**Kick-off: small servo-driven walking humanoid**

We sell teaching robots through specialist dealers. Schools and university labs want a two-legged humanoid for gait experiments and boxing demonstrations. We expect 100 sets a year.

**What it must do**
- Stand at most 430 mm tall and 300 mm wide, and weigh under 2.2 kg.
- Walk untethered, balance on one foot, lift a foot 25 mm over a cable cover, and turn 20 degrees in one step without skidding.
- Swing each arm through 150 degrees fore and aft. The elbows only have to hold a set pose. The hands are closed fists and carry nothing.

**What it must bear**
- 2.0 N m at each hip, knee and ankle joint that swings a leg or foot fore and aft or sideways, as when a drive jams.
- Being carried by the torso, held flat with the legs sticking out.
- A fall from standing, to any side, onto a desk or carpet, with nothing broken.
- Dry indoor use only.

**What it must fit**
- Dealers stock standard-size hobby servos: case 40.3 x 20 mm, fixing holes 48 x 10 mm, 25-tooth output. Use these throughout. A customer must be able to change one with screwdrivers and hex keys.
- Labs own chargers for two-cell lithium packs, 7.4 V, with XT60 plugs. We want 10 minutes of walking per charge, and charging must never power the drives.

**Safety**
- One slap of a flat hand cuts every drive. A light shows that the control is on.

**Cost**
- 600 euros a set for parts and work, with any tooling paid off over the first year's 100 sets.

Processes and suppliers are open. Please come back with a layout, the loads behind it, and a plain list of what it will not do well.

**Design reasoning**

## What one-legged standing asks

I plan for 1.9 kg. On one foot, about 1.4 kg hangs from the standing hip, centred at most 50 mm inward with the free leg swung out: 1.4 × 9.81 × 0.05 = 0.69 N m. This is the largest steady load in the walk. A servo of the 20 kg class stalls at 2.0 N m on a full pack and 1.76 at 7.4 V. I count on half of that, 0.88 N m, for long holds, so the hip uses 78%.

With the knee bent 43 degrees it stands 27 mm off the line from hip to ankle: 1.6 × 9.81 × 0.027 = 0.42 N m.

## Fifteen servos, and where they go

Each leg gets six: hip yaw, roll and pitch, knee, ankle pitch and roll. The waist gets one and each shoulder one.

| Choice | Taken | Alternative | Why it loses |
|---|---|---|---|
| Leg | six servos | five, no hip yaw | the foot can turn only by skidding |
| Elbow | friction joint, set by hand | two more servos | 120 g more; 17 × 2.5 A = 42.5 A stalled, over a 40 A fuse |
| Roll and pitch joints of the legs | fork with a second bearing | bare horn | a 2.0 N m jam over about 10 mm of servo shaft is 200 N per bearing, about all that it takes; over the fork's 56 mm it is 36 N |
| Brackets | 2.5 mm aluminium | printed PETG | equal stiffness needs 2.5 × ∛(70/2) = 8.2 mm, 11 mm more width per joint |
| Links | printed | moulded | a 4,000 euro mould adds 40 euros a set for one shape |

Waist, hip yaw and shoulders are on bare horns so far. At the hip yaw, standing on one leg puts 0.69 / 0.01 = 69 N on each bearing, about a third of what I expect it to take. A jammed hip roll puts 200 N there, which is about the limit.

## Narrow hips, so that the lean stays small

The three pelvis servos stand side by side, 24.5 mm apart, with 4 mm of plastic between their pockets. The ankles then lie 28.5 mm from the middle. Hip roll and ankle roll are 229 mm apart with the leg straight, so a 9 degree lean moves the pelvis 229 × sin 9° = 36 mm. I estimate that the weight then stays about 10 mm inside the sole pad.

Hip roll reaches 10 degrees inward and ankle roll 12 with the outer edge up. At the ankle the servo case meets the bracket's web at about 13, so there is little to spare.

## Legs built round the servo case

Thigh and shin are shells round their servos. In the thigh the hip and knee servos sit tail to tail, their tabs about 3 mm apart, which gives 77 mm between axes. The shin is 70 mm.

The thigh's lower half is cranked 28 degrees and the shin's bracket is slanted 28 degrees. The knee's 100 degrees then fall 44 to one side of the case and 56 to the other.

With the knee at 80 degrees, hip and ankle are 113 mm apart instead of 147, so the foot lifts 34 mm if the standing leg is straight. The ankle is then at 42 of its 45 degrees.

The foot reaches 53 mm ahead of the ankle pitch axis and 51 behind. The ankle can hold 0.88 / 18.6 N = 47 mm of offset, so a longer foot would gain nothing in a steady stand.

## A second bearing that cannot bind

Four M2 screws pull one cheek onto the horn, and this sets the bracket's place. A 683 bearing then slides by hand into the other cheek, reamed to 7.02 mm. An M3 screw clamps only its inner ring, on an insert that stands 0.5 mm out of the link's boss. The outer ring floats, so an error in the bracket's width puts no thrust on the balls.

At 2.0 N m each horn screw carries 2.0 / (4 × 0.0075) = 67 N. The weakest seat is the hip block's 3 mm printed ear: 67 / (2 × 3) = 11 MPa.

## A torso as wide as battery and shoulders

The 86 mm pack stands upright behind the chest in a printed bay, 94 mm over its end walls. Two shoulder servos reach in 26.6 mm each. That makes 147 mm, and the torso is 150.

Held flat by the torso, about 1.25 kg of pelvis and legs hangs out at some 170 mm: 2.1 N m on the waist. Over the 15 mm screw circle that is 140 N on one screw, or 9 MPa under its 5 mm washer head. The floor is 3 mm thick, with a 5 mm deck where it carries this load. Each waist servo bearing would see 2.1 / 0.01 = 210 N, so the waist needs a turntable bearing round its horn; the hip yaws too, if a jam dents theirs.

The back is open. The XT60 plug ends 2.5 mm inside the rim, so the rim takes a backward fall. The pack is charged by that same plug, drawn out of the robot, so a charger never reaches the servos.

## Arms that outlast the shoulder

Two 7 mm rods and a 6 mm strut join upper arm and elbow. With 100 N sideways on the fist, the moment where the bars leave the upper arm is 100 × 0.0805 = 8.1 N m. The two rods alone would see 4,030 / 33.7 = 120 MPa, about half the yield of 6061-T6. The shoulder servo is the weaker link: I estimate that its shaft takes about 100 N at the fist, but its bearings can dent from 200 × 0.01 / 0.113 = 18 N. Each arm's hub needs a turntable bearing on the torso's side, sized from the blow measured in a fall; 41 mm of width is free.

## Materials and processes at 100 sets

The cost aim rules out moulds and milled brackets.

| Pieces | Material | Process | What it asks of the shape |
|---|---|---|---|
| Pelvis, torso shell and floor, hip blocks, thighs, shins, feet | PETG | filament printing | layers along thigh and shin; bearing seats reamed |
| Head and cap, shoulder housings, upper arms, elbows, forearms and covers, plug guide | PA12 | powder printing | few limits; suits small pieces that take falls |
| Eight U-brackets, waist spacer | aluminium 5052-H32 | laser-cut, brackets folded, anodised | one 2.5 mm sheet, inside bends of 7 mm |
| Arm rods, struts | aluminium 6061-T6 | cut bar | rods cross-drilled for pins |
| Thrust washers, sole pads, battery pads | acetal, rubber, foam | laser-cut | flat |
| Controller board | FR4 | circuit board, soldered | 15 servo headers |

Bought: servos with horns, ten 683 bearings, the pack, plugs, fuse, stop button, radio module and screws.

## Power, stop and leads

All 15 servos stalled draw 37.5 A, under the 40 A fuse. Each servo also has its own 2.6 A resettable fuse. The stop button stands in the crown of the head, as on the torso's top a flat hand would land on the head beside it. The switch is 24 mm over its ears and lies fore and aft, which makes the head 32 mm long. Its cap stands 4 mm proud, 1.7 mm higher than the raised fists reach, and has to go in 0.8 mm. The crown runs on for 12.2 mm before and behind the cap's top, so even a stiff hand may tilt by atan(3.2 / 12.2) = 15 degrees. The servo rail goes off as the cap springs out, when the hand lifts. As a fall or a second slap can press it in again, the controller then keeps the servos off until it gets a new start command. Two lamps in the eyes show that the logic is on.

Leads leave thigh and shin at their ends, run through bridges on their backs, and hang in a bow behind each joint. They rise through a notch in the torso floor, where they are tied.

## Building and mending

Each leg is built from its sub-assemblies: foot, ankle, shin, thigh and hip block. The floor is screwed to the waist before the board covers those screws. The legs follow, then the battery and plugs. The shell lies beside the floor while its leads are plugged in, then comes down and takes four screws. Arms and housings go on next, the battery plug and the fuse last.

To change a servo, the shell comes off to free its plug, then the horn, pivot and tab screws come out. For the waist servo the board comes off too, and for a hip yaw servo the leg. Every lead but the shoulders' is also held by a cable tie, which has to be cut, and a new lead is made to length. Fixed leads must instead run from the tie to a socket near each servo, with room for a stock servo's spare lead; the tie then stays shut.

## Check against the brief

| Target | Verdict |
|---|---|
| 430 mm tall, 300 wide | met: 396 with straight legs and the stop button out, 259 over the fists |
| Under 2.2 kg | about 1.9 estimated; to be weighed |
| Foot lift 25 mm, turn 20° | met: 34 mm with the standing leg straight; hip yaw 35° each way |
| Untethered walk, one-foot balance | to be tested |
| Arm swing 150° | met: 180° |
| Elbow holds its pose | to be tested; friction estimated at 0.05 N m |
| 2.0 N m at the leg joints | 11 MPa at the printed ears, hip yaw bearings about at their limit; to be tested |
| Carried flat by the torso | missed: 210 N, just over the static limit of the waist servo's bearings; to be tested with the turntable |
| Fall to any side | missed: a sideways fall may cost a shoulder servo |
| Dry indoor use | met; nothing is sealed |
| Standard servos, hand tools | standard servos met; hand tools missed, as most leads need a cable tie cut and a new lead made to length |
| 7.4 V, XT60, safe charging | met: two cells, and their XT60 plug must leave the board before a charger fits |
| 10 minutes of walking | 1.5 Ah × 0.8 / 5 A = 14 minutes at an estimated draw; to be tested |
| One-slap stop, light | light met; the slap to be tested: the button tops the crown by 4 mm and has to go in 0.8 |
| 600 euros | not costed, so open until the whole set is added up; served by printing, folded sheet, and elbows without servos |

I accept five more weak spots. The hip gives about 2.5 degrees under the body, which the gait must correct. There are no brakes, so the robot sinks when it is stopped. The waist flexes when the robot is carried flat. Changing the battery means taking the shell off. A worn stop button costs a new head, as the crown is glued on.

The model below has neither the turntable bearings nor the sockets yet, and its release waits for all four of these:

1. Slap the stop from every side, also twice running.
2. Measure the blow in a fall, draw and cost the waist and shoulder bearings, then jam each roll and pitch joint of a leg, and carry and drop a robot.
3. Fit sockets and stock leads, work every joint to its ends, then swap a servo with hand tools.
4. Cost the whole set with those bearings and sockets, weigh a robot, and try its walk, one-foot balance, elbows and minutes per charge.

design.py (build123d, millimetres) builds the pieces and their assembly, and ends with product, the parts list, where each made piece names the folder of its shop programs. Its other words: bodies: what moves as one, the first standing still; joins: how the copies of a body hold; joints: a tree, each at 0 in the pose drawn; stops: copies that meet at the end of a range; cables: drawn only; order: each copy with the way it comes from, and how far; show: about six seconds of the product at work; yearly: how many are made in a year; spec: the ratings, loads, sizes and flows of such a product; drives: what moves each axis; tools: tool points with their payload; balances: it walks, flies, swims or balances. Part 1 of 3:

FILE: design.py
"""Servo biped: a hobby humanoid with 15 servos, printed links and folded aluminium brackets."""

import functools
import math
from collections import namedtuple

from build123d import *


# In each link's frame x points to the robot's left, y to its back and z up. Pairs are (from, to).
SIDES = {"Left": 1, "Right": -1}
X, Y, Z = Vector(1, 0, 0), Vector(0, 1, 0), Vector(0, 0, 1)
CUT = Mode.SUBTRACT
LEAD_IN = 0.4

HEADING, PELVIS_HEIGHT = -60, 294
POSE = {
    "waist": 24,
    "left hip yaw": 32, "left hip roll": 3, "left hip pitch": 22.5, "left knee": 67, "left ankle pitch": 18, "left ankle roll": 7,
    "right hip yaw": -16.5, "right hip roll": 14, "right hip pitch": 74, "right knee": 49, "right ankle pitch": -24.5, "right ankle roll": -16.5,
    "left shoulder pitch": -58, "left elbow": 33,
    "right shoulder pitch": 83, "right elbow": 33,
}
# Hip and ankle roll end just before the servo's case meets the web of its bracket; the weight shift of a step takes 9 of each.
RANGE = {
    "waist": (-60, 60), "hip yaw": (-35, 35), "hip roll": (-10, 30), "hip pitch": (-30, 90), "knee": (0, 100),
    "ankle pitch": (-45, 45), "ankle roll": (-25, 12), "shoulder pitch": (-90, 90), "elbow": (0, 90),
}

# Standard-size digital servo of the 20 kg class: z is its output axis, z = 0 the underside of its tabs
SERVO_X, SERVO_W, SERVO_BASE = (-10.15, 30.15), 20, -26.6
SERVO_CAP, SERVO_DECK, SERVO_BOSS = 8.5, 10.4, 12
TAB_X, TAB_W, TAB_T = (-16.8, 36.8), 19, 2.5
TAB_HOLES = [(x, y) for x in (-14, 34) for y in (-5, 5)]  # the standard 48 x 10 pattern
GROMMET_X, GROMMET_Z, GROMMET_W = -13.4, -23, 4.8  # where the lead leaves the case
SPLINE_D, SPLINE_TEETH, SPLINE_TOP = 5.9, 25, 15.7  # the standard 25-tooth spline
HORN_D, HORN_T, HORN_FACE, HORN_HUB, HORN_SEAT = 21, 2.5, 18.5, 12.6, 16.7
HORN_CIRCLE, HORN_BORE = 15, 9
HORN_HOLES = [(HORN_CIRCLE / 2 * c, HORN_CIRCLE / 2 * s) for c, s in ((1, 0), (0, 1), (-1, 0), (0, -1))]
POCKET_X, POCKET_W, POCKET_DEPTH = (-10.5, 30.5), 20.5, 27  # takes cases up to 40.7 x 20
LEAD_SLOT_X, LEAD_SLOT_W = -18, 5  # grommet and lead slide down this slot as the servo goes in
THRUST_BORE, THRUST_D, THRUST_T = 6.2, 11, 0.5  # bears once the output's end float is taken up

# Screw holes
INSERT_D, INSERT_L, M3_CLEAR, M2_CLEAR, M2_SINK = 4, 4, 3.4, 2.2, 4.5
NYLON_PILOT, PETG_PILOT = 1.7, 1.9  # for 2.2 tapping screws: the stiffer plastic would crack round the narrower one
SINK_DEPTH = (M2_SINK - M2_CLEAR) / 2
M25, M25_PITCH, M25_CLEAR, M25_SINK, M25_INSERT_D = 2.5, 0.45, 2.7, 5.6, 3.5
M25_SINK_DEPTH = (M25_SINK - M25_CLEAR) / 2
TAB_SCREW_D, TAB_SCREW_L, TAB_PILOT = 2.5, 12, 2  # thread-forming: the links' ends are too narrow for inserts
MOUTH_D, MOUTH_DEPTH = 4, 2.5  # where the tab screws' pilots come out of a link
EAR_T, EAR_BORE, EAR_WASHER_D = 3, 6.5, 5  # printed pieces lie between the horn and washer-head M2 screws
EAR_CLEAR = 2.4  # ISO 273 medium for those screws, as printed holes come out small

# U-brackets: x is the joint's axis, x = 0 the servo's seat, and the web lies below the axis
SHEET, BEND_R, CHEEK_R = 2.5, 7, 10.5
BRACKET_X = (-HORN_FACE - SHEET, 39.5)
PITCH_DROP, ROLL_DROP = 25.5, 19
WEB_SCREWS = (5, 23)
ROLL_OUT, ROLL_SEAT = 3.5, 20  # the hip's roll axis lies outside its yaw axis, the servo's seat in front of it
ANKLE_WEB, ANKLE_CHEEK_R, FOOT_SEAT = (-8.5, 27.5), 11, 11

# Second support of each leg joint: a screw clamps the inner ring of a 683 bearing on an insert in the link's boss. The outer ring
# is free to slide in the far cheek, so that neither fitting nor the fork's width puts thrust on the balls
BOSS_D, BOSS_NOSE_D, BOSS_STEP, BOSS_TOP = 19, 14, 33.5, 36
BEARING_BORE, BEARING_D, BEARING_W = 3, 7, 3
BEARING_SEAT, SEAT_LEAD_IN = 7.02, 0.3  # the far cheek's hole is reamed to a sliding fit on the outer ring
PIVOT_INSERT_L, PIVOT_FACE = 5.7, BRACKET_X[1] - BEARING_W  # the insert stands proud of the boss, and touches the inner ring only

# Pelvis
PELVIS_W, PELVIS_Y, PELVIS_T, PELVIS_R, HIP_X = 76, (-39, 17.5), 16.5, 5, 24.5
PELVIS_BAR_HALF, PELVIS_BAR_Y = 27, 21.5  # closes the frame behind the three lead slots

# Hip block: a cradle for the roll servo on a fork for the thigh
CRADLE_X, CRADLE_Z, CRADLE_DEPTH = (-17.5, 37.5), (-13, 9), 30
FORK_W, HAUNCH = 21, (13.5, 10)  # the haunch leads the inner ear's torque into the cradle
HIP_PITCH_AT = (2.5, FORK_W / 2, -37.5)

# Thigh and shin
THIGH_W, THIGH_HALF, LINK_END, LINK_R = 30, 12, 17.5, 5
KNEE_AT, KNEE_CRANK = (0, 9.5, -76.5), 28
THIGH_STEP, THIGH_BULGE, THIGH_BLEND = -37.5, 40, 11
THIGH_HOLLOW = 25.5
SHIN_W, SHIN_Y, SHIN_END = 31, (-14.5, 13), 17
SHIN_KNEE_AT, SHIN_TILT = (2, 6, 70), 28  # the knee as seen from the ankle, and the slant of its bracket
BRIDGE_X, BRIDGE_GAP, BRIDGE_BAR, BRIDGE_W = (5, 24), 3, 1.6, 6  # holds the leads to the link's back; a plug passes beside two of them
THIGH_BRIDGE, SHIN_BRIDGE = -22, 30

# Foot
FOOT_X, FOOT_Y, FOOT_Z, FOOT_R = (-20.5, 42.5), (-42, 62), (-17.5, -12.5), 5
MOUNT_DEPTH, MOUNT_TOP = 16, 10
POST_FOOT = (-2, 16)  # carries the bearing behind the servo
PAD_T, PAD_INSET = 1, 3

# Torso, from the waist axis at its underside. It is open at the back, and its rim there takes a fall: every plug lies inside it
TORSO_W, TORSO_Y, TORSO_H, TORSO_R = 150, (-41, 26.5), 37.5, 3
TORSO_WALL, CHEST_WALL, TORSO_SIDE, SKIRT, FLOOR_T = 3.5, 2.4, 5, 1.6, 3
CEILING, CHEST = TORSO_H - TORSO_WALL, TORSO_Y[0] + CHEST_WALL
SHOULDER_Y, SHOULDER_Z = -1, 17
SLOT_AT, SLOT_SIZE = (22.5, -7.5), (40, 10)
FLOOR_SCREWS = [(s * x, y) for s in (1, -1) for x, y in ((65, -36), (68.5, 21))]  # a driver reaches them past the hips
SHOULDER_PAD = 11  # the side wall's thickness round the tab screws
TIE_Y, TIE_HALF, NOTCH_HALF = (19, 21), 12, 14  # the leads rise through a notch in the floor, and are tied to the rib in front of it
FINGER_NOTCH = (16, 10)  # under the battery's plug
SPACER_D = 24
DECK_T, DECK_HALF, DECK_BACK = 5, 62, 16  # the floor is thicker behind the battery bay, where it carries the legs when the robot is handled by its torso

# Head, from the middle of the neck on top of the torso
HEAD_Y, HEAD_W, HEAD_L, HEAD_R, HEAD_WALL = -7.5, 20, 32, 5.5, 1.6  # as long as the stop button's switch asks
NECK_H, JAW_H, BROW_H, CAP_SIDE_H, CROWN_H = 3, 8, 15, 26.5, 30.5
EYE_X, EYE_Z = 4.2, 11.5
CHEEK_X = (7.2, 8.4)  # the ridges that frame the face
MESH_PITCH, MESH_D, CROWN_RIBS = (1.4, 1.3), 0.8, (0.1, 0.18, 0.25, 0.32, 0.39, 0.46)  # the ribs as parts of the crown's arc
NECK_SCREWS, NECK_WAY, NECK_WAY_D = ((-2.8, -4), (2.8, -4)), (0, 2.3), 7.5  # a lamp's plug passes

# Upper arm and its hub: x runs outward from the horn's face, and the arm hangs along -z
HUB_D, HUB_LIP, HUB_RIM, HUB_BLEND, HUB_TURN = 24.8, 2, 0.7, 5, 45  # the horn's screws stand diagonally, clear of the housing's
ARM_X, ARM_HALF, ARM_END, ARM_R, ARM_TOP_R = (10, 26.5), 12.5, -32.5, 5, 11.5
HOUSING_X, HOUSING_Z, HOUSING_HALF, HOUSING_R, HOUSING_TOE_R = (4.5, 30), (-18, 15), 15.7, 15, 7
HOUSING_WALL, HOUSING_EDGE = 1.8, 1.5
HOUSING_SCREW_AT, HOUSING_HOLE, HOUSING_SEAT = (18, -1.5), 5, 14  # a screw lies sunk in the hole of each face

# Two rods and a thinner strut join the upper arm to the elbow: (x, y, upper end)
ROD_D, STRUT_D, ROD_L, ROD_CHAMFER, GLUE_GAP = 7, 6, 52, 0.4, 0.2
RODS, STRUT = ((16.3, -5, -9.5), (16.3, 5, -13)), (22, 0, -9.5)
DOWEL_D, DOWEL_L, DOWEL_X, DOWEL_FROM_END = 2, 14, 12, 3  # each rod is pinned at both ends
DOWEL_HOLE, DOWEL_CLEAR = 2.2, 2.1  # in the printed piece and in the rod: the pins go in with the rods' epoxy
ELBOW_AT, ELBOW_X, ELBOW_R, ELBOW_EDGE = (0, -8, -69.5), (11, 26.5), 10, 1.5
ELBOW_TOP, ELBOW_HEEL = ((18.5, 9.5), (-2, 22)), (18.5, 3.5)  # its slanted face and its back corner, as (y, z) from the axis
ELBOW_FACET, COLLAR_W, COLLAR_H = (0, 5), 1.1, 0.8  # where its inner face starts to taper and by how much; the collar round each rod
# Elbow and forearm are halved into each other, so that both are thick where a fall on the fist bends them. The forearm's half is
# a hub on a fan-shaped web, whose flanks end its travel
LAP_X, LAP_GAP, LAP_HUB_R, WEB_HALF = 22, 0.3, 7.5, 60
SPIGOT_D, SPIGOT_END, WASHER_T = 9.2, 20.6, 0.5
ELBOW_NUT_X, WAVE_SEAT, ELBOW_SCREW_L = (13.6, 17.6), 26.6, 14
KEY_HOLE = 2.8  # in the cover, for the key that sets the elbow's friction

# Forearm and fist, from the elbow, as rows: z, palm side x, back of the hand x, half width
HAND = ((5, 14, 30.3, 11), (0, 15.5, 30.3, 10), (-10, 17, 30.3, 10), (-21, 12.5, 32.5, 11), (-29, 9, 35.5, 13),
        (-36, 8.5, 36, 13), (-40, 9, 33, 13), (-42.5, 11.5, 26, 12.5), (-43.5, 13.5, 20.5, 12))
HAND_EDGE, FOREARM_TOP, COVER_TOP, COVER_END, COVER_T = 3, 17.5, 14, -36, 1.2
CROOK = ((-15, 6), (-15, -5.5), (-3.5, -10), (4, -10), (15, -0.5), (15, 6))  # room for the elbow over its whole range, as (y, z)
THUMB_JOINTS, THUMB_Z, THUMB_D, THUMB_T = ((28, -12.5), (12.5, -13), (11, -3)), (-26.5, -20.5), 7, 5  # root, knuckle and tip as (x, y)
THUMB_PIN = (2.6, 4.2)  # the ring round the pin in each of its joints
KNUCKLES, KNUCKLE_D = ((13, -35.5), (17, -38.5), (22, -38), (26.5, -36.5), (31, -35)), 4.4

# Controller board, in its own frame
BOARD_X, BOARD_Y, BOARD_T, BOARD_R = (-47, 47), (-18, 18.5), 1.6, 2
BOARD_BACK, BOARD_Z = 1, 8  # where it lies in the torso
BOARD_TOP = BOARD_Z + BOARD_T
# Servo plugs, the standard three-pin kind with a key rib, stand upright on their headers, their pulse pin foremost
PIN_GRID, HEADER_PITCH, HEADER_MID, HEADER_Y, STRIP_H = 2.54, 4, -6, 13.5, 2.5
HEADERS = [(HEADER_MID + HEADER_PITCH * k, HEADER_Y) for k in range(-7, 8)]
PLUG_W, PLUG_D, PLUG_L, PLUG_RIB = 2.6, 7.8, 14, (0.8, 1.2)
GUIDE_H, GUIDE_PLAY, GUIDE_WALL, GUIDE_EAR_T = 11, 0.2, 1.4, 2.5
FRONT_SCREWS, GUIDE_SCREWS = [(-17, -14.5), (43, -14)], [(x, HEADER_Y) for x in (-40, 27.4)]
BOARD_SCREWS = FRONT_SCREWS + GUIDE_SCREWS
# The XT60 socket lies on the board, its mouth at a cut-out corner, so far in that the pack's angled plug stays inside the shell.
# Places are from the middle of its two pins
XT60_AT, XT60_PINS, XT60_LUGS = (38.5, -6.4), (-3.6, 3.6), ((-6.75, 6), (6.75, 6))
XT60_W, XT60_H, XT60_MOUTH, XT60_DEPTH, XT60_GRIP = 15.6, 8.2, 16.4, 7.5, 13
BOARD_CORNER = (31, XT60_AT[1] + XT60_MOUTH)
# The ATO blade fuse stands under the torso's slot, and is drawn out through it
FUSE_AT, HOLDER_H, FUSE_H, BLADE_PITCH = (SLOT_AT[0], -7), 9.5, 12.3, 9.3
HOLDER_PINS = [(x, s * y) for x in (-1.25, 1.25) for y in (2.9, 6.4) for s in (1, -1)]
PH_SOCKETS, PH_PINS = ((-9.5, -14), (-2, -14), (5.5, -14)), (-1, 1)  # stop button and two lamps
RADIO_AT, RADIO_SIZE, UFL_AT = (-36, -7), (18, 19.2), (-6, -7.1)  # the U.FL socket from the module's middle

# Aerial and battery, in the torso's frame
AERIAL_AT, AERIAL_SIZE, AERIAL_T, FIN_T = (-49.5, 22.5, 23.5), (25, 9), 0.3, 2  # on a fin of the floor, so that lifting the shell leaves it alone
# The pack stands in a bay with smooth walls all round. The partition behind it leans on ribs under the shell's top
BATTERY_L, BATTERY_T, BATTERY_H, BATTERY_PLAY, SWELL = 86, 17.5, 29, 0.5, 2.2  # room to swell by an eighth
BATTERY_Y, BAY_BACK = (CHEST, CHEST + BATTERY_T), CHEST + BATTERY_T + SWELL
PARTITION_T, PARTITION_TOP, BAY_END_T = 1.6, 33, 3.5
RIB_Y, RIB_END, RIBS_X = BAY_BACK + PARTITION_T + 0.2, CEILING - 3, ((-43, -40), (-24, -21), (-12, 14), (27.8, 30.8))
PACK_WIRE_D, PACK_WIRES_X, PACK_WIRES_Z = 3.4, (33, 37), 27  # where minus and plus leave the pack
# Foam pads press on the pack's ends, where it doesn't swell: two from above, squeezed by a third, and two from behind, by a quarter
FOAM_SIZE, FOAM_T, TOP_FOAM_AT, BACK_FOAM_AT = (18, 8), 3, (33, -31.5), (38, 15)
# Stop button, in the crown of the head, its ears fore and aft
BUTTON_EARS, BUTTON_SEAT, BUTTON_BODY, BUTTON_HOLE = (-9.5, 9.5), CAP_SIDE_H - 3, (10, 7), 9.5
BUTTON_STEM, CAP_UNDERSIDE = 3, 3.3  # the cap clears the switch when it is pressed
BUTTON_CAP, BUTTON_TRAVEL = 8.6, (-0.8, 1.5)  # from where it is latched on: in to release, out when off
BUTTON_PROUD = 4  # latched on, so that a flat hand releases it, and higher than the raised fists


# ---------------------------------------------------------------- features that many pieces share

def block(x, y, z, mode=Mode.ADD):
    with Locations((min(x), min(y), min(z))):
        Box(abs(x[1] - x[0]), abs(y[1] - y[0]), abs(z[1] - z[0]), align=Align.MIN, mode=mode)


def both(half):
    return -half, half


def stud(at, along, d, length, mode=Mode.ADD):
    with Locations(Plane(at, z_dir=along)):
        Cylinder(d / 2, length, align=(Align.CENTER, Align.CENTER, Align.MIN), mode=mode)


def bore(at, along, d, depth, lead_in=0.0):
    stud(at, along, d, depth, CUT)
    if lead_in:
        with Locations(Plane(at, z_dir=along)):
            Cone(d / 2 + lead_in, d / 2, lead_in, align=(Align.CENTER, Align.CENTER, Align.MIN), mode=CUT)


def outline(plane, corners):
    """A closed outline of (u, v) corners; a third number rounds that corner."""
    with BuildSketch(plane) as sketch:
        area = sum(a[0] * b[1] - b[0] * a[1] for a, b in zip(corners, [*corners[1:], corners[0]]))
        Polygon(*[c[:2] for c in corners[::1 if area > 0 else -1]], align=None)
        for u, v, radius in (c for c in corners if len(c) == 3):
            fillet(sketch.vertices().sort_by_distance((u, v, 0))[0], radius)
    return sketch.sketch


def rounded(plane, u, v, radius):
    return outline(plane, [(u[0], v[0], radius), (u[1], v[0], radius), (u[1], v[1], radius), (u[0], v[1], radius)])


def side_view(x):
    """The plane at x in which u is y and v is z."""
    return Plane.YZ.offset(x)


def front_view(y):
    """The plane at y in which u is x and v is z; it faces forward."""
    return Plane.XZ.offset(-y)


def turned(point, degrees, about=(0, 0)):
    c, s = math.cos(math.radians(degrees)), math.sin(math.radians(degrees))
    return about[0] + point[0] * c - point[1] * s, about[1] + point[0] * s + point[1] * c


def tangent(point, radius, way):
    """Where a line from the point touches the circle about the origin; way is 1 counter-clockwise of the point."""
    return turned((radius, 0), math.degrees(math.atan2(point[1], point[0]) + way * math.acos(radius / math.hypot(*point))))


def seat(origin, x_dir, z_dir):
    return Location(Plane(origin, x_dir, z_dir))


def serration(z, d, teeth):
    return outline(Plane.XY.offset(z), [turned((d / 2 - 0.25 * (k % 2), 0), 180 * k / teeth) for k in range(2 * teeth)])


def servo_pocket(place, pilot_depth, slot=True):
    """The servo's pocket with its lead-in, the slot for its grommet and lead, and four pilots for the tab screws."""
    x0, x1 = POCKET_X
    with Locations(place):
        block(POCKET_X, both(POCKET_W / 2), (-POCKET_DEPTH, 0), CUT)
        if slot:
            block((LEAD_SLOT_X, x0), both(LEAD_SLOT_W / 2), (-POCKET_DEPTH, 0), CUT)
        for x, y in TAB_HOLES:
            bore((x, y, 0), -Z, TAB_PILOT, pilot_depth)
    rims = [Plane(place).offset(-depth) * Pos((x0 + x1) / 2, 0) * Face.make_rect(x1 - x0 + 2 * flare, POCKET_W + 2 * flare) for depth, flare in ((0, LEAD_IN), (LEAD_IN, 0))]
    loft(rims, ruled=True, mode=CUT)


def pilot_mouths(place, thickness, holes=TAB_HOLES):
    with Locations(place):
        for x, y in holes:
            bore((x, y, -thickness), Z, MOUTH_D, MOUTH_DEPTH)


def lead_groove(place, up=-1):
    """The lead's way from its slot over the link's end to the back."""
    with Locations(place):
        block(tuple(-GROMMET_Z + end for end in both(LEAD_SLOT_W / 2)), (0, 16), (up * (LINK_END - 1.5), up * LINK_END), CUT)


def pivot_hole(at, along):
    """The insert's hole ends in a shoulder that sets how far it stands out; the melt goes into the hole beyond."""
    depth = PIVOT_INSERT_L - (PIVOT_FACE - BOSS_TOP)
    bore(at, along, INSERT_D, depth)
    bore(at, along, M3_CLEAR, depth + 1.5)


def pivot_boss(y, z, face):
    stud((face, y, z), X, BOSS_D, BOSS_STEP - face)
    stud((face, y, z), X, BOSS_NOSE_D, BOSS_TOP - face)
    pivot_hole((BOSS_TOP, y, z), -X)


def lead_bridge(back, z):
    block((BRIDGE_X[0] - 2, BRIDGE_X[1] + 2), (back, back + BRIDGE_GAP + BRIDGE_BAR), (z - BRIDGE_W / 2, z + BRIDGE_W / 2))
    block(BRIDGE_X, (back, back + BRIDGE_GAP), (z - BRIDGE_W, z + BRIDGE_W), CUT)


def horn_holes(place, depth, sunk=True, centre=HORN_BORE, clear=M2_CLEAR):
    """The bore over the horn's centre screw and four holes for M2 screws, from the face that their heads lie on or in."""
    with Locations(place):
        bore((0, 0, 0), Z, centre, depth)
        for x, y in HORN_HOLES:
            bore((x, y, 0), Z, clear, depth, SINK_DEPTH * sunk)


def mirrored(piece, plane=Plane.YZ):
    with BuildPart() as other:
        add(mirror(piece, plane, mode=Mode.PRIVATE))
    return other.part


# ---------------------------------------------------------------- brackets

Bracket = namedtuple("Bracket", "drop web radius")
PITCH_BRACKET = Bracket(PITCH_DROP, both(CHEEK_R), CHEEK_R)
HIP_BRACKET = Bracket(ROLL_DROP, (-CHEEK_R - ROLL_OUT, CHEEK_R - ROLL_OUT), CHEEK_R)
ANKLE_BRACKET = Bracket(ROLL_DROP, ANKLE_WEB, ANKLE_CHEEK_R)


def cheek_corners(form):
    """A cheek's edge as (y, z): from the bend to the round end, and back to the bend."""
    z = BEND_R + SHEET - form.drop
    first, last = (form.web[1], z), (form.web[0], z)
    return first, tangent(first, form.radius, 1), tangent(last, form.radius, -1), last


def u_bracket(form):
    x0, x1 = BRACKET_X
    web, top = -form.drop, form.radius + 1
    first, start, end, last = cheek_corners(form)
    with BuildPart() as bracket:
        extrude(outline(front_view(0), [
            (x0, top), (x0, web, BEND_R + SHEET), (x1, web, BEND_R + SHEET), (x1, top),
            (x1 - SHEET, top), (x1 - SHEET, web + SHEET, BEND_R), (x0 + SHEET, web + SHEET, BEND_R), (x0 + SHEET, top)]), max(map(abs, form.web)) + 1, both=True)
        with BuildSketch(side_view(x0)):
            with BuildLine():
                Polyline(end, last, (last[0], web), (first[0], web), first, start)
                ThreePointArc(start, (0, form.radius), end)
            make_face()
        extrude(amount=x1 - x0, dir=X, mode=Mode.INTERSECT)
        horn_holes(seat((x0, 0, 0), Z, X), SHEET + 0.5)
        bore((x1, 0, 0), -X, BEARING_SEAT, SHEET + 0.5, SEAT_LEAD_IN)
    return bracket.part


@functools.cache
def make_pitch_bracket():
    with BuildPart() as bracket:
        add(u_bracket(PITCH_BRACKET))
        for x in WEB_SCREWS:
            bore((x, 0, SHEET - PITCH_DROP), -Z, M25_CLEAR, SHEET, M25_SINK_DEPTH)
    return bracket.part


@functools.cache
def make_left_hip_bracket():
    with BuildPart() as bracket:
        add(u_bracket(HIP_BRACKET))
        horn_holes(seat((ROLL_SEAT, -ROLL_OUT, SHEET - ROLL_DROP), X, -Z), SHEET)
    return bracket.part


def make_right_hip_bracket():
    return mirrored(make_left_hip_bracket(), Plane.XZ)


@functools.cache
def make_left_ankle_bracket():
    with BuildPart() as bracket:
        add(u_bracket(ANKLE_BRACKET))
        for y in WEB_SCREWS:
            bore((FOOT_SEAT, y, -ROLL_DROP), Z, M25, SHEET)  # tapped
    return bracket.part


def make_right_ankle_bracket():
    return mirrored(make_left_ankle_bracket(), Plane.XZ)


def make_thrust_washer():
    with BuildPart() as washer:
        stud((0, 0, 0), Z, THRUST_D, THRUST_T)
        bore((0, 0, 0), Z, THRUST_BORE, THRUST_T)
    return washer.part


# ---------------------------------------------------------------- pelvis and legs

WAIST_SEAT = seat((0, 0, 0), -Y, Z)
KNEE_FRAME = Location(KNEE_AT, (KNEE_CRANK, 0, 0))
KNEE_BRACKET_FRAME = Location(SHIN_KNEE_AT, (-SHIN_TILT, 0, 0))


def yaw_seat(s):
    return seat((s * HIP_X, 0, -PELVIS_T), -Y, -Z)


def roll_seat(s):
    return seat((0, 0, 0), s * X, -Y)


def pitch_seat(s, along):
    return seat((0, 0, 0), along, -s * X)


def shoulder_seat(s):
    return seat((s * TORSO_W / 2, SHOULDER_Y, SHOULDER_Z), -Y, s * X)


def make_pelvis():
    half, back = PELVIS_BAR_HALF, PELVIS_Y[1]
    with BuildPart() as pelvis:
        extrude(rounded(Plane.XY, both(PELVIS_W / 2), PELVIS_Y, PELVIS_R), -PELVIS_T)
        root = PELVIS_W / 2 - PELVIS_R
        extrude(outline(Plane.XY, [(-root, back), (root, back), (half, PELVIS_BAR_Y, 3), (-half, PELVIS_BAR_Y, 3)]), -PELVIS_T)
        for place in (WAIST_SEAT, yaw_seat(1), yaw_seat(-1)):
            servo_pocket(place, PELVIS_T)
        for s in SIDES.values():
            pilot_mouths(yaw_seat(s), PELVIS_T, TAB_HOLES[2:])
    return pelvis.part


@functools.cache
def make_left_hip_block():
    (c0, c1), (floor, top) = CRADLE_X, CRADLE_Z
    x, y, z = HIP_PITCH_AT
    horn, cheek, web = x - HORN_FACE, x + BRACKET_X[1] - SHEET, floor - SHEET
    x0, x1 = horn - EAR_T, cheek + EAR_T
    with BuildPart() as hip:
        extrude(outline(front_view(FORK_W), [
            (x0, z), (x0, floor - (c0 - x0)), (c0, floor), (x1, floor, BEND_R + SHEET), (x1, z),
            (cheek, z), (cheek, web, BEND_R), (horn + HAUNCH[0], web, 3), (horn, web - HAUNCH[1], 3), (horn, z)]), FORK_W)
        for face in (x0, cheek):
            stud((face, y, z), X, FORK_W, EAR_T)
        extrude(outline(front_view(CRADLE_DEPTH), [(c0, floor), (c1, floor), (c1, top - 1.5), (c1 - 1.5, top), (c0 + 1.5, top), (c0, top - 1.5)]), CRADLE_DEPTH)
        stud((0, CRADLE_DEPTH, 0), Y, BOSS_NOSE_D, BOSS_TOP - CRADLE_DEPTH)
        servo_pocket(roll_seat(1), TAB_SCREW_L, slot=False)  # open at the top, where the servo drops in
        notch = LEAD_SLOT_W / 2 + 0.2
        block((c0, POCKET_X[0]), (-GROMMET_Z - notch, -GROMMET_Z + notch), (-notch, top), CUT)  # for grommet and lead
        pivot_hole((0, BOSS_TOP, 0), -Y)
        horn_holes(seat((x0, y, z), Z, X), EAR_T, sunk=False, centre=EAR_BORE, clear=EAR_CLEAR)
        bore((x1, y, z), -X, BEARING_SEAT, EAR_T, SEAT_LEAD_IN)
    return hip.part


def make_right_hip_block():
    return mirrored(make_left_hip_block())


@functools.cache
def make_left_thigh():
    half, knee = THIGH_HALF, KNEE_AT[1:]
    with BuildPart() as thigh:
        extrude(outline(side_view(0), [
            (half, LINK_END, LINK_R), (-half, LINK_END, LINK_R), (-half, THIGH_STEP, THIGH_BLEND),
            (*turned((-half, THIGH_BULGE), KNEE_CRANK, knee), THIGH_BLEND),
            (*turned((-half, -LINK_END), KNEE_CRANK, knee), LINK_R), (*turned((half, -LINK_END), KNEE_CRANK, knee), LINK_R),
            (*turned((half, THIGH_HOLLOW), KNEE_CRANK, knee), THIGH_BLEND), (half, THIGH_STEP, THIGH_BLEND)]), THIGH_W)
        for place in (pitch_seat(1, -Z), KNEE_FRAME * pitch_seat(1, Z)):
            servo_pocket(place, THIGH_W)
            pilot_mouths(place, THIGH_W)
        lead_groove(Location(), 1)
        lead_groove(KNEE_FRAME)
        pivot_boss(0, 0, THIGH_W)
        pivot_boss(*knee, THIGH_W)
        lead_bridge(half, THIGH_BRIDGE)
    return thigh.part


def make_right_thigh():
    return mirrored(make_left_thigh())


@functools.cache
def make_left_shin():
    front, back = SHIN_Y
    web_y, web_z = turned((0, -PITCH_DROP), -SHIN_TILT, SHIN_KNEE_AT[1:])
    top = [(y, web_z - (y - web_y) * math.tan(math.radians(SHIN_TILT))) for y in (back, front)]
    with BuildPart() as shin:
        extrude(outline(side_view(0), [(front, -SHIN_END, LINK_R + 1), (back, -SHIN_END, LINK_R), top[0], (*top[1], 1)]), SHIN_W)
        servo_pocket(pitch_seat(1, Z), SHIN_W)
        pilot_mouths(pitch_seat(1, Z), SHIN_W)
        lead_groove(Location())
        pivot_boss(0, 0, SHIN_W)
        lead_bridge(back, SHIN_BRIDGE)
        with Locations(KNEE_BRACKET_FRAME):
            block((0, WEB_SCREWS[1]), (CHEEK_R + 0.3, CHEEK_R + 2.8), (-PITCH_DROP - 1, 1.5 - PITCH_DROP))  # lip that squares the knee bracket
            for x in WEB_SCREWS:
                bore((x, 0, -PITCH_DROP), -Z, M25_INSERT_D, INSERT_L + 1.5)
    return shin.part


def make_right_shin():
    return mirrored(make_left_shin())


@functools.cache
def make_left_foot():
    (x0, x1), (sole, top) = FOOT_X, FOOT_Z
    r, a, b = BOSS_NOSE_D / 2, (POST_FOOT[0], top), (POST_FOOT[1], top)
    with BuildPart() as foot:
        extrude(rounded(Plane.XY.offset(sole), FOOT_X, FOOT_Y, FOOT_R), top - sole)
        extrude(outline(front_view(MOUNT_DEPTH), [(x0, top), (x1, top), (x1, MOUNT_TOP, FOOT_R), (x0, MOUNT_TOP, FOOT_R)]), MOUNT_DEPTH)
        roots = foot.edges().filter_by(Axis.X).filter_by_position(Axis.Z, top, top).filter_by_position(Axis.Y, 0, MOUNT_DEPTH)
        chamfer(roots, 1)
        with BuildSketch(front_view(BOSS_TOP)):
            with BuildLine():
                Polyline(tangent(a, r, -1), a, b, tangent(b, r, 1))
                ThreePointArc(tangent(b, r, 1), (0, r), tangent(a, r, -1))
            make_face()
        extrude(amount=BOSS_TOP - POCKET_DEPTH - 0.5, dir=-Y)
        servo_pocket(roll_seat(1), MOUNT_DEPTH, slot=False)  # open at the top, where the servo drops in
        pivot_hole((0, BOSS_TOP, 0), -Y)
    return foot.part


def make_right_foot():
    return mirrored(make_left_foot())


PAD_SIZE = (FOOT_X[1] - FOOT_X[0] - 2 * PAD_INSET, FOOT_Y[1] - FOOT_Y[0] - 2 * PAD_INSET)


def make_sole_pad():
    with BuildPart() as pad:
        with BuildSketch():
            RectangleRounded(*PAD_SIZE, FOOT_R)
        extrude(amount=PAD_T)
    return pad.part


# ---------------------------------------------------------------- torso and head

def partition_rib(x, back):
    """Hangs from the shell's top behind the partition, with a lead-in for it."""
    extrude(outline(side_view(x[0]), [(RIB_Y, CEILING), (RIB_Y, RIB_END + 0.6), (RIB_Y + 0.6, RIB_END), (back, RIB_END), (back, CEILING)]), x[1] - x[0])


def make_torso_shell():
    half, (front, back) = TORSO_W / 2, TORSO_Y
    inner = half - TORSO_SIDE
    with BuildPart() as shell:
        block(both(half), TORSO_Y, (0, TORSO_H))
        fillet(shell.edges().group_by(Axis.Z)[-1].sort_by(Axis.Y)[:-1], TORSO_R)
        extrude(outline(side_view(-inner), [  # the chest wall slopes in at its foot, to slide over the battery
            (back, 0), (back, CEILING), (CHEST, CEILING), (CHEST, FLOOR_T + 2), (front + SKIRT, FLOOR_T), (front + SKIRT, 0)]), 2 * inner, mode=CUT)
        for x, y in FLOOR_SCREWS:  # posts for the floor's inserts
            s = math.copysign(1, x)
            if y < 0:
                block((x - s * 5, s * inner), (front + SKIRT, y + 4), (0, 11))
            else:
                extrude(outline(Plane.XY, [(s * inner, y - 9), (x - s * 4, y - 3.5), (x - s * 4, back), (s * inner, back)]), 11)
        for x in RIBS_X:
            partition_rib(x, RIB_Y + 2.4)
        block(both(half - SKIRT), (front + SKIRT, back), (0, FLOOR_T), CUT)  # rebate for the floor
        for x, y in FLOOR_SCREWS:
            bore((x, y, FLOOR_T), Z, INSERT_D, INSERT_L + 2)
        for s in SIDES.values():
            with Locations(shoulder_seat(s)):
                for x in ((LEAD_SLOT_X - 3, POCKET_X[0]), (POCKET_X[1], SHOULDER_Y - CHEST)):
                    block(x, both(9), (-SHOULDER_PAD, -TORSO_SIDE))
            servo_pocket(shoulder_seat(s), SHOULDER_PAD)
        with BuildSketch(Plane.XY.offset(CEILING)):
            with Locations(SLOT_AT):
                SlotOverall(*SLOT_SIZE, rotation=90)
            with Locations((0, HEAD_Y)):  # under the neck
                with Locations(NECK_WAY):
                    Circle(NECK_WAY_D / 2)
                with Locations(*NECK_SCREWS):
                    Circle(1.2)
        extrude(amount=TORSO_WALL, mode=CUT)
    return shell.part


def make_torso_floor():
    play, (front, back) = 0.4, TORSO_Y
    end, lip, rear = BATTERY_L / 2 + BATTERY_PLAY, CHEST + play, BAY_BACK + PARTITION_T
    (fin_x, fin_y, fin_z), (fin_l, fin_h) = AERIAL_AT, AERIAL_SIZE
    with BuildPart() as floor:
        extrude(rounded(Plane.XY, both(TORSO_W / 2 - SKIRT - play), (front + SKIRT + play, back), 1), FLOOR_T)
        extrude(rounded(Plane.XY, both(DECK_HALF), (BAY_BACK, DECK_BACK), 3), DECK_T)
        extrude(outline(side_view(0), [  # battery bay, with a lead-in for the chest wall
            (lip, FLOOR_T), (rear, FLOOR_T), (rear, PARTITION_TOP), (lip + 2, PARTITION_TOP), (lip, PARTITION_TOP - 2)]), end + BAY_END_T, both=True)
        extrude(outline(front_view(BAY_BACK), [
            (-end, FLOOR_T), (end, FLOOR_T), (end, PARTITION_TOP - 1), (end + 1, PARTITION_TOP), (-end - 1, PARTITION_TOP), (-end, PARTITION_TOP - 1)]), BAY_BACK - lip, mode=CUT)
        room = PACK_WIRE_D / 2 + 0.5
        extrude(rounded(front_view(rear), (PACK_WIRES_X[0] - room, PACK_WIRES_X[1] + room), (PACK_WIRES_Z - room, TORSO_H), 2), PARTITION_T, mode=CUT)
        block(tuple(fin_x + side for side in both(fin_l / 2 + 0.5)), (fin_y, fin_y + FIN_T), (FLOOR_T, fin_z + fin_h / 2 + 0.5))
        extrude(outline(side_view(fin_x - fin_l / 4), [(fin_y - 6, FLOOR_T), (fin_y, FLOOR_T), (fin_y, fin_z - fin_h / 2 - 1)]), FIN_T / 2, both=True)
        block(tuple(HEADER_MID + side for side in both(TIE_HALF)), TIE_Y, (FLOOR_T, BOARD_Z - 0.4))
        for x, y in BOARD_SCREWS:
            stud((x, y + BOARD_BACK, FLOOR_T), Z, 6, BOARD_Z - FLOOR_T)
            bore((x, y + BOARD_BACK, BOARD_Z), -Z, PETG_PILOT, 6.5, 0.3)
        for x, y in FLOOR_SCREWS:
            bore((x, y, 0), Z, M3_CLEAR, FLOOR_T)
        horn_holes(seat((0, 0, DECK_T), X, -Z), DECK_T, sunk=False, centre=EAR_BORE, clear=EAR_CLEAR)
        for x, half, y in ((HEADER_MID, NOTCH_HALF, TIE_Y[1]), (XT60_AT[0], FINGER_NOTCH[0] / 2, back - FINGER_NOTCH[1])):
            extrude(outline(Plane.XY, [(x - half, back), (x - half, y, 2), (x + half, y, 2), (x + half, back)]), FLOOR_T, mode=CUT)
    return floor.part


def make_plug_guide():
    """A row of cells over the headers; each has a way for its plug's rib at the front, so that no plug goes in reversed."""
    rib_w, rib_h = PLUG_RIB
    half_w, half_d = PLUG_W / 2 + GUIDE_PLAY, PLUG_D / 2 + GUIDE_PLAY
    ends = (HEADERS[0][0] - half_w - GUIDE_WALL, HEADERS[-1][0] + half_w + GUIDE_WALL)
    front, back = HEADER_Y - half_d - rib_h - GUIDE_WALL, HEADER_Y + half_d + GUIDE_WALL
    with BuildPart() as guide:
        block(ends, (front, back), (0, GUIDE_H))
        block(ends, (front, HEADER_Y - half_d + 0.6), (0, STRIP_H), CUT)  # clears the fuses on the board
        for (x, y), end in zip(GUIDE_SCREWS, ends):
            block((x, end), (y - 3, y + 3), (0, GUIDE_EAR_T))
            stud((x, y, 0), Z, 6, GUIDE_EAR_T)
            bore((x, y, 0), Z, 2.6, GUIDE_EAR_T)
        with BuildSketch():
            with Locations(*HEADERS):
                Rectangle(2 * half_w, 2 * half_d)
                with Locations((0, -half_d)):
                    Rectangle(rib_w + 3 * GUIDE_PLAY, 2 * rib_h)
        extrude(amount=GUIDE_H, mode=CUT)
        mouths = guide.faces().sort_by(Axis.Z)[-1].inner_wires()
        chamfer([edge for mouth in mouths for edge in mouth.edges()], 0.3)
    return guide.part


def make_battery_pad():
    with BuildPart() as pad:
        with BuildSketch():
            RectangleRounded(*FOAM_SIZE, 2)
        extrude(amount=FOAM_T)
    return pad.part


def make_waist_spacer():
    with BuildPart() as spacer:
        stud((0, 0, 0), Z, SPACER_D, SHEET)
        horn_holes(Location(), SHEET, sunk=False)
    return spacer.part


def head_plan(z, inset=0.0):
    return rounded(Plane.XY.offset(z), both(HEAD_W / 2 - inset), both(HEAD_L / 2 - inset), HEAD_R - inset)


def make_head():
    half, face = HEAD_W / 2, -HEAD_L / 2
    with BuildPart() as head:
        extrude(head_plan(NECK_H), BROW_H - NECK_H)
        extrude(outline(front_view(-face), [(-half + 2, NECK_H), (half - 2, NECK_H), (half, JAW_H), (half, BROW_H), (-half, BROW_H), (-half, JAW_H)]), HEAD_L, mode=Mode.INTERSECT)
        extrude(rounded(Plane.XY, both(5.5), both(7.5), 4), NECK_H)
        with BuildSketch(Plane.XY.offset(NECK_H)):  # the face bows slightly further forward than the crown above it
            with BuildLine():
                ThreePointArc((-CHEEK_X[0], face + 0.7), (0, face - 0.1), (CHEEK_X[0], face + 0.7))
                Polyline((CHEEK_X[0], face + 0.7), (CHEEK_X[0], face + 4), (-CHEEK_X[0], face + 4), (-CHEEK_X[0], face + 0.7))
            make_face()
        extrude(amount=BROW_H - NECK_H)
        for x in (CHEEK_X[0], -CHEEK_X[1]):
            extrude(outline(side_view(x), [(face + 0.2, NECK_H), (face + 4, NECK_H), (face + 4, BROW_H), (face + 0.9, BROW_H)]), CHEEK_X[1] - CHEEK_X[0])
        extrude(head_plan(JAW_H, HEAD_WALL), BROW_H - JAW_H, mode=CUT)
        block(both(half - 3), (face + 1.5, face + 4), (JAW_H, BROW_H - 1.1))  # seat of the lamps
        for s in SIDES.values():
            block((s * half, s * (half + 0.6)), both(4.5), (JAW_H + 1, BROW_H - 0.6))  # ear panel, with a ring on it
            stud((s * half, 1, EYE_Z + 0.2), s * X, 4.2, 1.2)
            bore((s * (half + 1.2), 1, EYE_Z + 0.2), -s * X, 2.2, 0.6)
            bore((s * (half + 0.6), -2.8, EYE_Z), -s * X, 1.6, 0.4)
            block((s * EYE_X - 2, s * EYE_X + 2), (face - 1, face + 0.8), (EYE_Z - 1.8, EYE_Z + 1.8), CUT)
            bore((s * EYE_X, face, EYE_Z), Y, 3.3, 4)
        with BuildSketch(front_view(face + 1)):  # the mesh of the face, which leaves out the eyes
            for row in range(8):
                z = NECK_H + 1.2 + MESH_PITCH[1] * row
                columns = 10 - row % 2 if z < EYE_Z - 2.5 else 2 - row % 2
                with Locations((0, z)):
                    with GridLocations(MESH_PITCH[0], 0, columns, 1):
                        Circle(MESH_D / 2)
        extrude(amount=2, mode=CUT)
        bore((*NECK_WAY, 0), Z, NECK_WAY_D, JAW_H)
        for x, y in NECK_SCREWS:
            bore((x, y, 0), Z, NYLON_PILOT, 6.8)
    return head.part


def make_head_cap():
    half = HEAD_W / 2
    with BuildPart() as cap:
        extrude(head_plan(BROW_H), CROWN_H - BROW_H)
        with BuildSketch(front_view(HEAD_L / 2)):
            with BuildLine():
                Polyline((-half, CAP_SIDE_H), (-half, BROW_H), (half, BROW_H), (half, CAP_SIDE_H))
                crown = ThreePointArc((half, CAP_SIDE_H), (0, CROWN_H - 0.2), (-half, CAP_SIDE_H))
            make_face()
            with Locations(*[crown @ (0.5 + s * part) for s in (1, -1) for part in CROWN_RIBS]):
                Circle(0.35, mode=CUT)
        extrude(amount=HEAD_L, dir=-Y, mode=Mode.INTERSECT)
        extrude(head_plan(BROW_H, HEAD_WALL + 0.25), -1)  # spigot
        extrude(head_plan(BROW_H - 1, HEAD_WALL + 1.35), CAP_SIDE_H - BROW_H + 1, mode=CUT)
        for y in BUTTON_EARS:  # posts under the crown carry the stop button's ears
            block(both(3), (math.copysign(7, y), math.copysign(HEAD_L / 2 - 2, y)), (BUTTON_SEAT, CAP_SIDE_H))
            bore((0, y, BUTTON_SEAT), Z, NYLON_PILOT, 5.5)
        block(both(BUTTON_HOLE / 2), both(BUTTON_HOLE / 2), (BUTTON_SEAT, CROWN_H), CUT)
    return cap.part


# ---------------------------------------------------------------- arms

ARM_BARS = [(ROD_D, RODS[0]), (ROD_D, RODS[1]), (STRUT_D, STRUT)]


def dowel_heights(top):
    return top - DOWEL_FROM_END, top - ROD_L + DOWEL_FROM_END


@functools.cache
def make_left_upper_arm():
    (x0, x1), r = ARM_X, HUB_D / 2
    with BuildPart() as arm:
        extrude(rounded(Plane.XY, ARM_X, both(ARM_HALF), ARM_R), ARM_END)
        fillet(arm.edges().group_by(Axis.Z)[0], 0.8)
        with BuildSketch(side_view(-HUB_LIP)):  # the hub's lower half blends into the arm
            Circle(r)
            split(bisect_by=Plane.XZ)
        extrude(amount=HUB_LIP + x0 + ARM_R)
        fillet([edge for edge in arm.edges(Select.NEW) if edge.center().Z < -1], HUB_BLEND)
        with BuildSketch(side_view(-HUB_LIP)):  # its upper half is the arm's top, rounded off to lie in the housing
            Circle(r)
            split(bisect_by=Plane.XZ, keep=Keep.BOTTOM)
        extrude(amount=HUB_LIP + x1)
        extrude(outline(front_view(HUB_D), [(-HUB_LIP, ARM_END), (x1, ARM_END), (x1, ARM_HALF, ARM_TOP_R), (-HUB_LIP, ARM_HALF)]), 2 * HUB_D, mode=Mode.INTERSECT)
        fillet(arm.faces().sort_by(Axis.X)[0].edges(), HUB_RIM)
        bore((-HUB_LIP, 0, 0), X, HORN_D + 0.4, HUB_LIP, LEAD_IN)
        for y, z in (turned(hole, HUB_TURN) for hole in HORN_HOLES):  # reached from outside, under the housing
            bore((0, y, z), X, EAR_CLEAR, EAR_T)
            bore((EAR_T, y, z), X, EAR_WASHER_D + 0.3, x1)
        for s in SIDES.values():
            bore((HOUSING_SCREW_AT[0], s * ARM_HALF, HOUSING_SCREW_AT[1]), -s * Y, NYLON_PILOT, 5.5)
        for d, (x, y, top) in ARM_BARS:
            bore((x, y, ARM_END), Z, d + GLUE_GAP, top - ARM_END)
        for _, y, top in RODS:
            bore((DOWEL_X, y, dowel_heights(top)[0]), X, DOWEL_HOLE, x1 - DOWEL_X)
    return arm.part


def make_right_upper_arm():
    return mirrored(make_left_upper_arm())


@functools.cache
def make_left_shoulder_housing():
    (x0, x1), (z0, z1), wall = HOUSING_X, HOUSING_Z, HOUSING_WALL
    inside, (x, z) = HOUSING_HALF - wall, HOUSING_SCREW_AT
    with BuildPart() as housing:
        extrude(outline(front_view(HOUSING_HALF), [(x0, z1), (x0, z0, HOUSING_TOE_R), (x1, z0), (x1, z1, HOUSING_R)]), 2 * HOUSING_HALF)
        fillet(housing.edges().group_by(Axis.Y)[0] + housing.edges().group_by(Axis.Y)[-1], HOUSING_EDGE)
        extrude(outline(front_view(inside), [(x0, z1 - wall), (x0, z0), (x1 - wall, z0), (x1 - wall, z1 - wall, HOUSING_R - wall)]), 2 * inside, mode=CUT)
        for s in SIDES.values():
            with Locations(Plane((x, s * inside, z), z_dir=-s * Y)):  # a boss on the arm's side, sloped to slide on
                Cone(5, 3.2, inside - ARM_HALF, align=(Align.CENTER, Align.CENTER, Align.MIN))
            bore((x, s * HOUSING_HALF, z), -s * Y, HOUSING_HOLE, HOUSING_HALF - HOUSING_SEAT)
            bore((x, s * HOUSING_HALF, z), -s * Y, 2.5, HOUSING_HALF - ARM_HALF)
            block((ARM_X[1] + 0.1, x1 - wall), (s * 1, s * 2.5), (z0 + 2, 0))  # a rib on the arm's outer face keeps it from turning
    return housing.part


def make_right_shoulder_housing():
    return mirrored(make_left_shoulder_housing())


def arm_bar(d):
    with BuildPart() as bar:
        stud((0, 0, 0), -Z, d, ROD_L)
        chamfer(bar.edges().filter_by(GeomType.CIRCLE), ROD_CHAMFER)
    return bar.part


def make_arm_rod():
    with BuildPart() as rod:
        add(arm_bar(ROD_D))
        for z in dowel_heights(0):
            bore((ROD_D / 2, 0, z), -X, DOWEL_CLEAR, ROD_D)
    return rod.part


def make_arm_strut():
    return arm_bar(STRUT_D)


def lap(hub_r, first, last):
    """In side view: a hub on the elbow's axis, and a fan from it between two angles forward of straight down."""
    reach = 2 * ELBOW_R
    with BuildSketch() as sketch:
        with BuildLine():
            rim = CenterArc((0, 0), reach, 270 - last, last - first)
            Polyline(rim @ 1, (0, 0), rim @ 0)
        make_face()
        Circle(hub_r)
    return sketch.sketch

@functools.cache
def make_left_elbow():
    (x0, x1), (_, y, z) = ELBOW_X, ELBOW_AT
    back, front = ELBOW_TOP
    slant = math.degrees(math.atan2(front[1] - back[1], back[0] - front[0]))
    face = Plane((0, *back), X, (0, *turned((0, 1), -slant)))
    under, crook = tangent(ELBOW_HEEL, ELBOW_R, -1), tangent(front, ELBOW_R, 1)
    with BuildPart() as elbow:
        with BuildSketch(side_view(x0)):
            with BuildLine():
                Polyline(under, ELBOW_HEEL, back, front, crook)
                ThreePointArc(crook, turned((0, -ELBOW_R), -slant), under)
            make_face()
        extrude(amount=x1 - x0, dir=X)
        fillet(elbow.edges().filter_by(Axis.X).sort_by_distance((x0, *ELBOW_HEEL))[0], 2 * ELBOW_EDGE)
        fillet(elbow.faces().filter_by(face)[0].edges(), ELBOW_EDGE)
        start, taper = ELBOW_FACET
        extrude(outline(Plane.XZ.rotated((-slant, 0, 0)), [(x0, start), (x0, -ELBOW_R - 1), (x0 + taper, -ELBOW_R - 1)]), 2 * ELBOW_R, both=True, mode=CUT)
        for u, v, _ in RODS:  # the collars are ellipses, as the rods enter at a slant
            with BuildSketch(face):
                with Locations((u, (v - y - back[0]) / math.cos(math.radians(slant)))):
                    Ellipse(ROD_D / 2 + COLLAR_W, (ROD_D / 2 + COLLAR_W) / math.cos(math.radians(slant)))
            extrude(amount=COLLAR_H, dir=Z, both=True)
        for d, (u, v, top) in ARM_BARS:
            bore((u, v - y, top - ROD_L - z), Z, d + GLUE_GAP, ROD_L)
        for _, v, top in RODS:
            bore((DOWEL_X, v - y, dowel_heights(top)[1] - z), X, DOWEL_HOLE, x1 - DOWEL_X)
        with BuildSketch(side_view(LAP_X)):
            add(lap(LAP_HUB_R + LAP_GAP, RANGE["elbow"][0] - WEB_HALF, RANGE["elbow"][1] + WEB_HALF))
        extrude(amount=x1 - LAP_X, mode=CUT)
        bore((LAP_X, 0, 0), -X, SPIGOT_D + 0.4, LAP_X - SPIGOT_END + WASHER_T, LEAD_IN)
        bore((LAP_X, 0, 0), -X, M3_CLEAR, LAP_X - ELBOW_NUT_X[0] + 1.1)
        block((ELBOW_NUT_X[0] - 0.4, ELBOW_NUT_X[1]), (-3.4, ELBOW_HEEL[0]), both(2.9), CUT)  # nut trap, open at the back
    return elbow.part


def make_right_elbow():
    return mirrored(make_left_elbow())


def cover_body(grow=0.0, out=0.0):
    """The plate on the back of the forearm and hand; grown, it is the recess that takes the plate."""
    rows = [(COVER_TOP + grow, *HAND[0][1:]), *(row for row in HAND if row[0] >= COVER_END)]
    return Solid.make_loft([
        (Plane.XY.offset(z) * Pos(x - (COVER_T - out) / 2, 0) * Wire.make_rect(COVER_T + out, 2 * (half - HAND_EDGE + 0.3 + grow))) for z, _, x, half in rows], ruled=True)


@functools.cache
def make_left_forearm():
    web, cheek, outer = LAP_X + LAP_GAP, ELBOW_X[1] + LAP_GAP, HAND[0][2]
    with BuildPart() as forearm:
        loft([rounded(Plane.XY.offset(z), (palm, back), both(half), HAND_EDGE) for z, palm, back, half in HAND], ruled=True)
        add(forearm_cheek(cheek))
        bore((0, 0, 0), X, 2 * (ELBOW_R + LAP_GAP), cheek)
        extrude(outline(side_view(0), CROOK), cheek, mode=CUT)
        with BuildSketch(side_view(web)):
            Rectangle(2 * ELBOW_R, 2 * ELBOW_R + 1)
            add(lap(LAP_HUB_R, -WEB_HALF, WEB_HALF), mode=Mode.INTERSECT)
        extrude(amount=cheek - web)
        stud((SPIGOT_END, 0, 0), X, SPIGOT_D, web - SPIGOT_END)
        add(thumb())
        for x, z in KNUCKLES:
            add(knuckle(x, z))
        add(cover_body(0.25, 2), mode=CUT)
        extrude(outline(front_view(6.5), [(40, -17), (21, -17), (14, -28), (14, -31), (40, -31)]), 13, mode=CUT)  # hollow
        bore((outer, 0, 0), -X, 7.3, outer - WAVE_SEAT)
        bore((outer, 0, 0), -X, M3_CLEAR, outer - SPIGOT_END)
    return forearm.part


def forearm_cheek(inner):
    """The plate that lies on the elbow's outer face, its top and sides rounded."""
    z, _, outer, half = HAND[0]
    with BuildPart() as part:
        extrude(outline(side_view(inner), [(-half, z), (half, z), (half, FOREARM_TOP, HAND_EDGE + 1), (-half, FOREARM_TOP, HAND_EDGE + 1)]), outer - inner)
        fillet(part.faces().sort_by(Axis.X)[-1].edges().sort_by(Axis.Z)[1:], HAND_EDGE)
    return part.part


def knuckle(x, z):
    half = HAND[5][3] + 1.2
    with BuildPart() as part:
        stud((x, -half, z), Y, KNUCKLE_D, 2 * half)
        fillet(part.edges().filter_by(GeomType.CIRCLE), 1)
    return part.part


def thumb():
    root, bend, tip = THUMB_JOINTS
    with BuildPart() as part:
        for x, y in (root, bend):
            stud((x, y, THUMB_Z[0]), Z, THUMB_D, THUMB_Z[1] - THUMB_Z[0])
        fillet(part.edges().filter_by(GeomType.CIRCLE), 1)
        with BuildSketch(Plane.XY.offset(THUMB_Z[0] + 0.5)):
            for limb in ((root, bend), (bend, tip)):
                SlotArc(Edge.make_line(*limb), THUMB_T)
        extrude(amount=THUMB_Z[1] - THUMB_Z[0] - 1)
        for z in THUMB_Z:
            with BuildSketch(Plane.XY.offset(z)):
                with Locations(root, bend):
                    Circle(THUMB_PIN[1] / 2)
                    Circle(THUMB_PIN[0] / 2, mode=CUT)
            extrude(amount=0.4, both=True, mode=CUT)
    return part.part


def make_right_forearm():
    return mirrored(make_left_forearm())


def make_forearm_cover():
    with BuildPart() as cover:
        add(cover_body())
        bore((HAND[0][2], 0, 0), -X, KEY_HOLE, COVER_T)
    return cover.part


# ---------------------------------------------------------------- controller board

def make_controller_board():
    (x0, x1), (y0, y1), (u, v) = BOARD_X, BOARD_Y, BOARD_CORNER
    with BuildPart() as board:
        with BuildSketch():
            add(outline(Plane.XY, [(x0, y0, BOARD_R), (x1, y0, BOARD_R), (x1, v, 1), (u, v, 1), (u, y1, BOARD_R), (x0, y1, BOARD_R)]))
            with Locations(*BOARD_SCREWS):
                Circle(1.35, mode=CUT)
            with Locations(*HEADERS):
                with GridLocations(0, PIN_GRID, 1, 3):
                    Circle(0.5, mode=CUT)
            with Locations(XT60_AT):
                with Locations(*[(x, 0) for x in XT60_PINS]):
                    Circle(1.35, mode=CUT)
                with Locations(*XT60_LUGS):
                    SlotOverall(1.7, 0.6, rotation=90, mode=CUT)
            with Locations(FUSE_AT):
                Circle(1.2, mode=CUT)
                with Locations(*HOLDER_PINS):
                    Circle(0.7, mode=CUT)
            with Locations(*[(x + pin, y) for x, y in PH_SOCKETS for pin in PH_PINS]):
                Circle(0.375, mode=CUT)
        extrude(amount=BOARD_T)
    return board.part


# ---------------------------------------------------------------- bought parts

def make_servo():
    (x0, x1), half = SERVO_X, SERVO_W / 2
    with BuildPart() as servo:
        extrude(rounded(Plane.XY.offset(SERVO_BASE), SERVO_X, both(half), 0.8), SERVO_CAP - SERVO_BASE)
        chamfer(servo.edges().group_by(Axis.Z)[-1], 0.4)
        for z in (SERVO_BASE + 2, SERVO_BASE + 5.5, -0.3):  # seams of the bottom cover and the gear cap
            block(SERVO_X, both(half), (z, z + 0.3), CUT)
            block((x0 + 0.3, x1 - 0.3), both(half - 0.3), (z, z + 0.3))
        for x in (x0 + 2, x1 - 2):  # heads of the four case screws
            for y in both(half - 2):
                bore((x, y, SERVO_BASE), Z, 3, 1)
                stud((x, y, SERVO_BASE + 0.1), Z, 2.5, 0.9)
                block((x - 0.8, x + 0.8), (y - 0.2, y + 0.2), (SERVO_BASE, SERVO_BASE + 0.6), CUT)
        extrude(rounded(Plane.XY, TAB_X, both(TAB_W / 2), 1.5), TAB_T)
        extrude(outline(front_view(0.6), [(TAB_X[0] + 0.5, TAB_T), (TAB_X[1] - 0.5, TAB_T), (x1, TAB_T + 2.5), (x0, TAB_T + 2.5)]), 1.2)
        for x, y in TAB_HOLES:
            bore((x, y, 0), Z, 4.2, TAB_T)
            block((x, x + math.copysign(4, x)), (y - 1.2, y + 1.2), (0, TAB_T), CUT)
        with BuildSketch(Plane.XY.offset(SERVO_CAP)):
            Circle(half - 1)
            with Locations((12, 0)):
                Rectangle(24, SERVO_W - 2)
        extrude(amount=SERVO_DECK - SERVO_CAP)
        stud((11, 0, SERVO_DECK), Z, 4.4, 0.5)  # over the middle gear's pin, half under the label plate
        block((11.5, 23.5), both(half - 1.4), (SERVO_DECK, SERVO_DECK + 0.8))
        block((12.3, 22.7), both(half - 2.2), (SERVO_DECK + 0.5, SERVO_DECK + 0.8), CUT)
        stud((0, 0, SERVO_DECK), Z, 13, SERVO_BOSS - SERVO_DECK)
        stud((GROMMET_X + GROMMET_W / 2, 0, GROMMET_Z - 1.7), Z, GROMMET_W, 3.4)
        bore((0, 0, SERVO_BOSS), -Z, 6.06, 10)
    return servo.part


def make_servo_output():
    with BuildPart() as output:
        stud((0, 0, SERVO_BOSS - 9.95), Z, 6, HORN_HUB - SERVO_BOSS + 9.95)
        extrude(serration(HORN_HUB, SPLINE_D, SPLINE_TEETH), SPLINE_TOP - HORN_HUB)
        bore((0, 0, SPLINE_TOP), -Z, 3, 7)
    return output.part


def make_horn():
    r, under = HORN_D / 2, HORN_FACE - HORN_T
    with BuildPart() as horn:
        revolve(outline(Plane.XZ, [
            (1.6, HORN_HUB), (4.5, HORN_HUB), (4.5, under), (r, under), (r, HORN_FACE - 0.6), (r - 0.6, HORN_FACE),
            (3.3, HORN_FACE), (3.3, HORN_SEAT), (1.6, HORN_SEAT)]), Axis.Z)
        extrude(serration(HORN_HUB, SPLINE_D + 0.04, SPLINE_TEETH), SPLINE_TOP - HORN_HUB, mode=CUT)
        for x, y in HORN_HOLES:
            bore((x, y, under), Z, 2, HORN_T)
    return horn.part
